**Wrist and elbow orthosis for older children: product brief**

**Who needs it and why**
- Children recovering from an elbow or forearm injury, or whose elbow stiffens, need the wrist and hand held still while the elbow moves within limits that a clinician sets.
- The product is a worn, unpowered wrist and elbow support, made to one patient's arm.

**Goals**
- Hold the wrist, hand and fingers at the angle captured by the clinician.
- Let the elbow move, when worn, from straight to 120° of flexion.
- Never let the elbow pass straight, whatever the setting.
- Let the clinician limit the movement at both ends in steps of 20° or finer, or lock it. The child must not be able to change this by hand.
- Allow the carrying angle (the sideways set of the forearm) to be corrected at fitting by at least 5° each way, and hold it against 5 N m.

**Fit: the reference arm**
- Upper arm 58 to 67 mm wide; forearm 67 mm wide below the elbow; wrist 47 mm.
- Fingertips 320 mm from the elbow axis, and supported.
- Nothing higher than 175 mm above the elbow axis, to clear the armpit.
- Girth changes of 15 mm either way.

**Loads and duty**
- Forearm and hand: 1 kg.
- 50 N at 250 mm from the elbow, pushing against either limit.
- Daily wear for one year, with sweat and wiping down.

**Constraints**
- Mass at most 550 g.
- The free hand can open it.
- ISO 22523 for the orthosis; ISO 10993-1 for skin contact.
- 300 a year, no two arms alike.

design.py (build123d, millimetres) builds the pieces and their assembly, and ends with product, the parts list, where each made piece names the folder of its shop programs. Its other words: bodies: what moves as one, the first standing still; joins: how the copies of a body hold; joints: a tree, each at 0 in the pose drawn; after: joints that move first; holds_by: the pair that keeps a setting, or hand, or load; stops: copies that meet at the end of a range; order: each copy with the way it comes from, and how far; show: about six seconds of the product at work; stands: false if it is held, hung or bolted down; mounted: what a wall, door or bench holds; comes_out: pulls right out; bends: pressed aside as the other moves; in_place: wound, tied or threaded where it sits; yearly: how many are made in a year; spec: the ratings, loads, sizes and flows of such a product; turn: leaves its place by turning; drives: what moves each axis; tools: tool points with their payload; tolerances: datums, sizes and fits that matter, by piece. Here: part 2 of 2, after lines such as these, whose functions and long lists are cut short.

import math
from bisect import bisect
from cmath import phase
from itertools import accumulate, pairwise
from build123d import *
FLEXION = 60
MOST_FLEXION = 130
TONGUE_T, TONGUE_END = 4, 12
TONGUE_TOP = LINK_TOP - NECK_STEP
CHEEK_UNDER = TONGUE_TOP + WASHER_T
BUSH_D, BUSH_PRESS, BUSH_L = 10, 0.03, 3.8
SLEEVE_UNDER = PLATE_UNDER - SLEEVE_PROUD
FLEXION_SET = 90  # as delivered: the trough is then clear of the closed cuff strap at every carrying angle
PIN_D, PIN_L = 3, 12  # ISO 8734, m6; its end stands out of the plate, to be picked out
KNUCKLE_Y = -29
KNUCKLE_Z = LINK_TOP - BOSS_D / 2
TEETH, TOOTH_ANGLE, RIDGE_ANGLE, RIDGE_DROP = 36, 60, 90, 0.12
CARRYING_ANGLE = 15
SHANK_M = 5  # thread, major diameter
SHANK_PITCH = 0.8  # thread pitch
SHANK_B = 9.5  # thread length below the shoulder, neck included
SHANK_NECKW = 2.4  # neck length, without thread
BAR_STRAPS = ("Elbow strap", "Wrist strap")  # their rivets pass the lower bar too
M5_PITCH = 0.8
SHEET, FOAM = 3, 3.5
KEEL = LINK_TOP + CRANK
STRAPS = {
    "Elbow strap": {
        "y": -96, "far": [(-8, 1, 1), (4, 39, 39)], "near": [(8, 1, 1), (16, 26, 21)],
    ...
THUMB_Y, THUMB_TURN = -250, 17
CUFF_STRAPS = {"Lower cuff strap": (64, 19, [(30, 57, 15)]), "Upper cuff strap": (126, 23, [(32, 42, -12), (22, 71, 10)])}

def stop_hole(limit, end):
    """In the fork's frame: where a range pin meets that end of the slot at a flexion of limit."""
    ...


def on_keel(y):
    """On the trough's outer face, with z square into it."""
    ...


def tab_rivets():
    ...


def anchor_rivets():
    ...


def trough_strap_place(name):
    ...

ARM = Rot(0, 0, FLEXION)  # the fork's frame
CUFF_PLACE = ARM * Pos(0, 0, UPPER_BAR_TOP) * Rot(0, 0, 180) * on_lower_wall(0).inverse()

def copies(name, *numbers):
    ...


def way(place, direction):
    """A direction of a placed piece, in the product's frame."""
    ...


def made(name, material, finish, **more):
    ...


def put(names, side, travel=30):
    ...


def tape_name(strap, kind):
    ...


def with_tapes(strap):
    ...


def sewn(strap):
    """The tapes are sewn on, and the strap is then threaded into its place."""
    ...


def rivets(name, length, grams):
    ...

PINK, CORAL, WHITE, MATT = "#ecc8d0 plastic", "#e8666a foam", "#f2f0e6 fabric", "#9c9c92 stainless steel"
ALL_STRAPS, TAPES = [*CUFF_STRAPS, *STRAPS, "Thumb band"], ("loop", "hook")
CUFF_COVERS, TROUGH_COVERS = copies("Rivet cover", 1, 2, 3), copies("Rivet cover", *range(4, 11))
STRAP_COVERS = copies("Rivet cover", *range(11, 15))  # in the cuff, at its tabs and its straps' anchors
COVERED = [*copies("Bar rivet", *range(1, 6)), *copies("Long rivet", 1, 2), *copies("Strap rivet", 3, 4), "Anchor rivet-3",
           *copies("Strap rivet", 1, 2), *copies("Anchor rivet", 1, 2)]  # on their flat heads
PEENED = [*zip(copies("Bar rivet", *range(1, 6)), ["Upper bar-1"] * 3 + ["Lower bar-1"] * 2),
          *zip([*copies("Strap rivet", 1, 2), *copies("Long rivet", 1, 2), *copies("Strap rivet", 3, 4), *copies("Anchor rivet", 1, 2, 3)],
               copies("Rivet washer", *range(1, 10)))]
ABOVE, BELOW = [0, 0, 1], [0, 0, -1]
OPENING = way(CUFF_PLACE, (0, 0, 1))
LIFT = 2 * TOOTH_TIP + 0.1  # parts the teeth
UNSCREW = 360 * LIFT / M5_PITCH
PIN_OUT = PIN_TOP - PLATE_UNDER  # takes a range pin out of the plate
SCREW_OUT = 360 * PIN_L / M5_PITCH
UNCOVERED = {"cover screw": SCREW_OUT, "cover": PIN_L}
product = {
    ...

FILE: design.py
    "pieces": {
        **made("Fork", "stainless steel 420", MATT),
        **made("Link", "stainless steel 420", MATT),
        **made("Bracket", "stainless steel 420", MATT),
        **made("Dial plate", "stainless steel 420", MATT),  # hardened and tempered to yield above 900 MPa
        **made("Stop pin", "stainless steel 420", "stainless steel"),
        **made("Pivot sleeve", "stainless steel 303", "stainless steel"),
        **made("Pin cover", "aluminium 6061-T6", "aluminium"),
        **made("Bush", "phosphor bronze", "bronze"),
        **made("Thrust washer", "acetal (POM)", "white plastic"),
        **made("Upper bar", "aluminium 6061-T6", "aluminium"),
        **made("Lower bar", "aluminium 6061-T6", "aluminium"),
        **made("Cuff shell", "PP", PINK),
        **made("Trough shell", "PP", PINK),
        # All foam is closed-cell polyethylene, 0.15 g/cm3. The liners are sheet, drawn hot over the same cast, with no mould.
        **made("Cuff liner", "foam", CORAL),
        **made("Trough liner", "foam", CORAL),
        **made("Joint pad", "foam", CORAL),
        **made("Rivet cover", "foam", CORAL),
        **{name: made(name, "fabric", WHITE)[name] for name in [*ALL_STRAPS, "Loop tab", *(tape_name(strap, kind) for strap in ALL_STRAPS for kind in TAPES)]},
        "Wire loop": {"bought": "welded wire loop for 25 mm webbing, wire 2", "material": "stainless steel 304", "finish": "stainless steel", "grams": 1.8},
        "Range pin": {"bought": "hardened dowel pin 3 m6 x 12, stainless C1, ISO 8734", "material": "stainless steel 420", "finish": "stainless steel", "grams": 0.66},
        # The fitter undoes this screw for each new range, so it carries a nylon locking patch. It clamps nothing that turns against it.
        "Pivot screw": {"bought": "ISO7380 M5x10", "finish": "stainless steel"},
        # These screws are set with medium thread lock once the device is fitted.
        "Knuckle screw": {"bought": "shoulder screw 6 x 10, M5, ISO 7379, 12.9", "material": "alloy steel 12.9", "finish": "blackened steel", "grams": 5.9,
                          "threads": [{"male": True, "d": SHANK_M, "pitch": SHANK_PITCH, "from": [0, 0, -SHANK_NECKW], "to": [0, 0, -SHANK_B]}]},
        "Upper bar screw": {"bought": "ISO7380 M4x12", "finish": "stainless steel"},
        "Lower bar screw": {"bought": "ISO7380 M4x8", "finish": "stainless steel"},
        **rivets("Bar rivet", 10, 1.5),
        **rivets("Strap rivet", 10, 1.4),
        **rivets("Anchor rivet", 10, 1.4),
        **rivets("Long rivet", 14, 1.9),
        "Rivet washer": {"bought": "large washer ISO7093 M4, 12 x 1, stainless", "material": "stainless steel 304", "finish": "stainless steel", "grams": 0.77},
    },
    "bodies": {
        "cuff": ["Fork-1"],
        "pivot screw": ["Pivot screw-1"],
        "pin cover": ["Pin cover-1"],
        "flexion pin": ["Range pin-2"],
        "link": ["Link-1", "Bush-1"],
        "knuckle screw": ["Knuckle screw-1"],
        "forearm": ["Bracket-1", "Lower bar-1", "Trough shell-1", "Trough liner-1", "Anchor rivet-3", *copies("Lower bar screw", 1, 2),
                    *copies("Bar rivet", 4, 5), *copies("Long rivet", 1, 2), *copies("Strap rivet", 3, 4), *copies("Rivet washer", 3, 4, 5, 6, 9),
                    *copies("Wire loop", 3, 4, 5, 6), *TROUGH_COVERS, *[copy for name in [*STRAPS, "Thumb band"] for copy in with_tapes(name)]],
    },
    "joins": [
        ["Bush-1", "Link-1", "press"],
        *[[rivet, under, "stake"] for rivet, under in PEENED],
        # Each shell is drawn hot over its liner, which lies on the cast, and fuses with the foam all over.
        ["Cuff shell-1", "Cuff liner-1", "weld"],
        ["Trough shell-1", "Trough liner-1", "weld"],
        ["Joint pad-1", "Fork-1", "glue"],
        *[[cover, rivet, "glue"] for cover, rivet in zip(CUFF_COVERS + TROUGH_COVERS + STRAP_COVERS, COVERED)],
        *[[tape, f"{name}-1", "sew"] for name in ALL_STRAPS for tape in with_tapes(name)[1:]],
    ],
    "joints": [
        {"name": "cover screw", "type": "screw", "on": "cuff", "moves": "pivot screw", "at": [0, 0, SLEEVE_UNDER], "axis": BELOW, "pitch": M5_PITCH,
         "range": [0, SCREW_OUT], "comes_out": True},
        {"name": "cover", "type": "slide", "on": "cuff", "moves": "pin cover", "at": [0, 0, SLEEVE_UNDER], "axis": BELOW,
         "range": [0, PIN_L], "after": {"cover screw": SCREW_OUT}, "comes_out": True},
        # Out of its hole, this pin frees the elbow past FLEXION_SET; it goes back into any other.
        {"name": "flexion stop", "type": "slide", "on": "cuff", "moves": "flexion pin", "axis": BELOW,
         "at": way(ARM, (*stop_hole(FLEXION_SET, "flexion"), CHEEK_UNDER)), "range": [0, PIN_OUT], "after": UNCOVERED, "comes_out": True},
        # The range is that between the two fixed stops.
        {"name": "elbow", "type": "hinge", "on": "cuff", "moves": "link", "at": [0, 0, TONGUE_TOP - TONGUE_T / 2], "axis": [0, 0, -1],
         "range": [-FLEXION, MOST_FLEXION - FLEXION], "after": {**UNCOVERED, "flexion stop": PIN_OUT}, "holds_by": "hand"},
        # The range is what frees the teeth. The screw can go right out, and the forearm then lifts off
        {"name": "clamp", "type": "screw", "on": "link", "moves": "knuckle screw", "at": [0, KNUCKLE_Y, KNUCKLE_Z], "axis": [-1, 0, 0],
         "pitch": M5_PITCH, "range": [0, UNSCREW]},
        # It is set tooth by tooth. The range is that of its use, and no stop ends it
        {"name": "carrying angle", "type": "turn-slide", "on": "link", "moves": "forearm", "at": [0, KNUCKLE_Y, KNUCKLE_Z], "axis": [-1, 0, 0],
         "range": {"slide": [0, LIFT], "turn": [-CARRYING_ANGLE, CARRYING_ANGLE]},
         "after": {"clamp": UNSCREW, "carrying angle.slide": LIFT}, "holds_by": ["Bracket-1", "Link-1"]},
    ],
    "drives": [],  # the wearer's arm moves it: there is no motor, and nothing electric
    "tools": [{"on": "Trough shell-1", "at": [0, -200, KEEL + SHEET], "payload_kg": 1}],  # the forearm and hand
    # Only past FLEXION_SET, and only while that strap is slack or open: closed on an arm, it ends flexion at about 100 degrees.
    "bends": [[slack, copy] for slack in with_tapes("Lower cuff strap") for copy in ("Trough shell-1", "Trough liner-1", "Wire loop-3", *with_tapes("Elbow strap"))],
    "stops": [
        {"joint": "elbow", "at": -FLEXION, "between": ["Link-1", "Stop pin-1"]},
        {"joint": "elbow", "at": MOST_FLEXION - FLEXION, "between": ["Link-1", "Fork-1"]},
    ],
    "order": [
        {"group": "link", "steps": [{"put": ["Link-1"]}, put(["Bush-1"], BELOW)]},
        {"put": ["Fork-1"]},
        put(["Stop pin-1"], BELOW),
        put(["Pivot sleeve-1"], ABOVE),
        put(["Thrust washer-1"], BELOW),
        put(["@link"], BELOW),
        put(["Thrust washer-2"], BELOW),
        put(["Dial plate-1"], BELOW),
        put(copies("Range pin", 1, 2), BELOW),
        put(["Pin cover-1"], BELOW),
        put(["Pivot screw-1"], BELOW),
        put(["Upper bar-1"], ABOVE),
        put(copies("Upper bar screw", 1, 2), BELOW),
        put(["Bracket-1"], [-1, 0, 0]),
        put(["Knuckle screw-1"], [-1, 0, 0]),
        put(["Lower bar-1"], ABOVE),
        put(copies("Lower bar screw", 1, 2), BELOW),
        {"group": "cuff", "steps": [{"put": ["Cuff shell-1"]}, put(["Cuff liner-1"], OPENING, 100)]},
        put(["@cuff"], way(ARM, (0, 1, 0)), 150),
        put(copies("Bar rivet", 1, 2, 3), ABOVE, 20),
        {"group": "trough", "steps": [{"put": ["Trough shell-1"]}, put(["Trough liner-1"], ABOVE, 80)]},
        put(["@trough"], ABOVE),
        put(copies("Bar rivet", 4, 5), ABOVE),
        *[step for n, name in enumerate(STRAPS, 3) for step in (
            put([f"Wire loop-{n}"], [-1, 0, 0]),
            *sewn(name),
            put([f"Rivet washer-{n}"], way(trough_strap_place(name), BELOW)),
            put([f"Long rivet-{n - 2}" if name in BAR_STRAPS else f"Strap rivet-{n - 2}"], way(trough_strap_place(name), ABOVE), 14))],
        put(["Rivet washer-9"], BELOW),
        *sewn("Thumb band"),
        put(["Anchor rivet-3"], way(on_keel(THUMB_Y), ABOVE)),
        *[step for n, name in enumerate(CUFF_STRAPS, 1) for step in (
            put([f"Wire loop-{n}"], BELOW),
            {"put": [f"Loop tab-{n}"], "in_place": "threaded"},
            put([f"Rivet washer-{n}"], BELOW),
            put([f"Strap rivet-{n}"], ABOVE, 20),
            put([f"Rivet washer-{n + 6}"], ABOVE),
            *sewn(name),
            put([f"Anchor rivet-{n}"], way(CUFF_PLACE * anchor_rivets()[n - 1], ABOVE), 20))],
        {"put": CUFF_COVERS, "path": [[0, 0, 10], [80 * v for v in OPENING]]},
        {"put": TROUGH_COVERS, "path": [[0, 0, 8], [0, 20, 3], [0, 0, 60]]},
        *[put([cover], way(CUFF_PLACE * place, ABOVE), 20) for cover, place in zip(STRAP_COVERS, tab_rivets() + anchor_rivets())],
        put(["Joint pad-1"], ABOVE),
    ],
    "show": [
        {"move": {"elbow": -FLEXION}, "seconds": 1},
        {"move": {"clamp": UNSCREW, "carrying angle.slide": LIFT}, "seconds": 0.5},
        {"move": {"carrying angle.turn": 360 / TEETH}, "seconds": 0.7},
        {"move": {"carrying angle.turn": -360 / TEETH}, "seconds": 0.8},
        {"move": {"clamp": 0, "carrying angle.slide": 0}, "seconds": 0.5},
        {"move": {"elbow": FLEXION_SET - FLEXION}, "seconds": 1.5},
        {"move": {"elbow": -FLEXION / 2}, "seconds": 1},
    ],
    "stands": False,
    "mounted": ["Cuff shell-1"],  # it is worn: the straps hold the cuff on the upper arm
    "tolerances": {"Bush": {"features": [{"at": [(BUSH_D + BUSH_PRESS) / 2, 0, BUSH_L / 2], "size": "js6"}]}},
    "spec": {"grams": 435,
             "loads": [{"on": "Trough shell-1", "newtons": 50, "way": [1, 0, 0], "at": [36, THUMB_Y, 40]},  # 12.5 N m on the stops
                       {"joint": "carrying angle.turn", "newton_metres": 5}]},
}
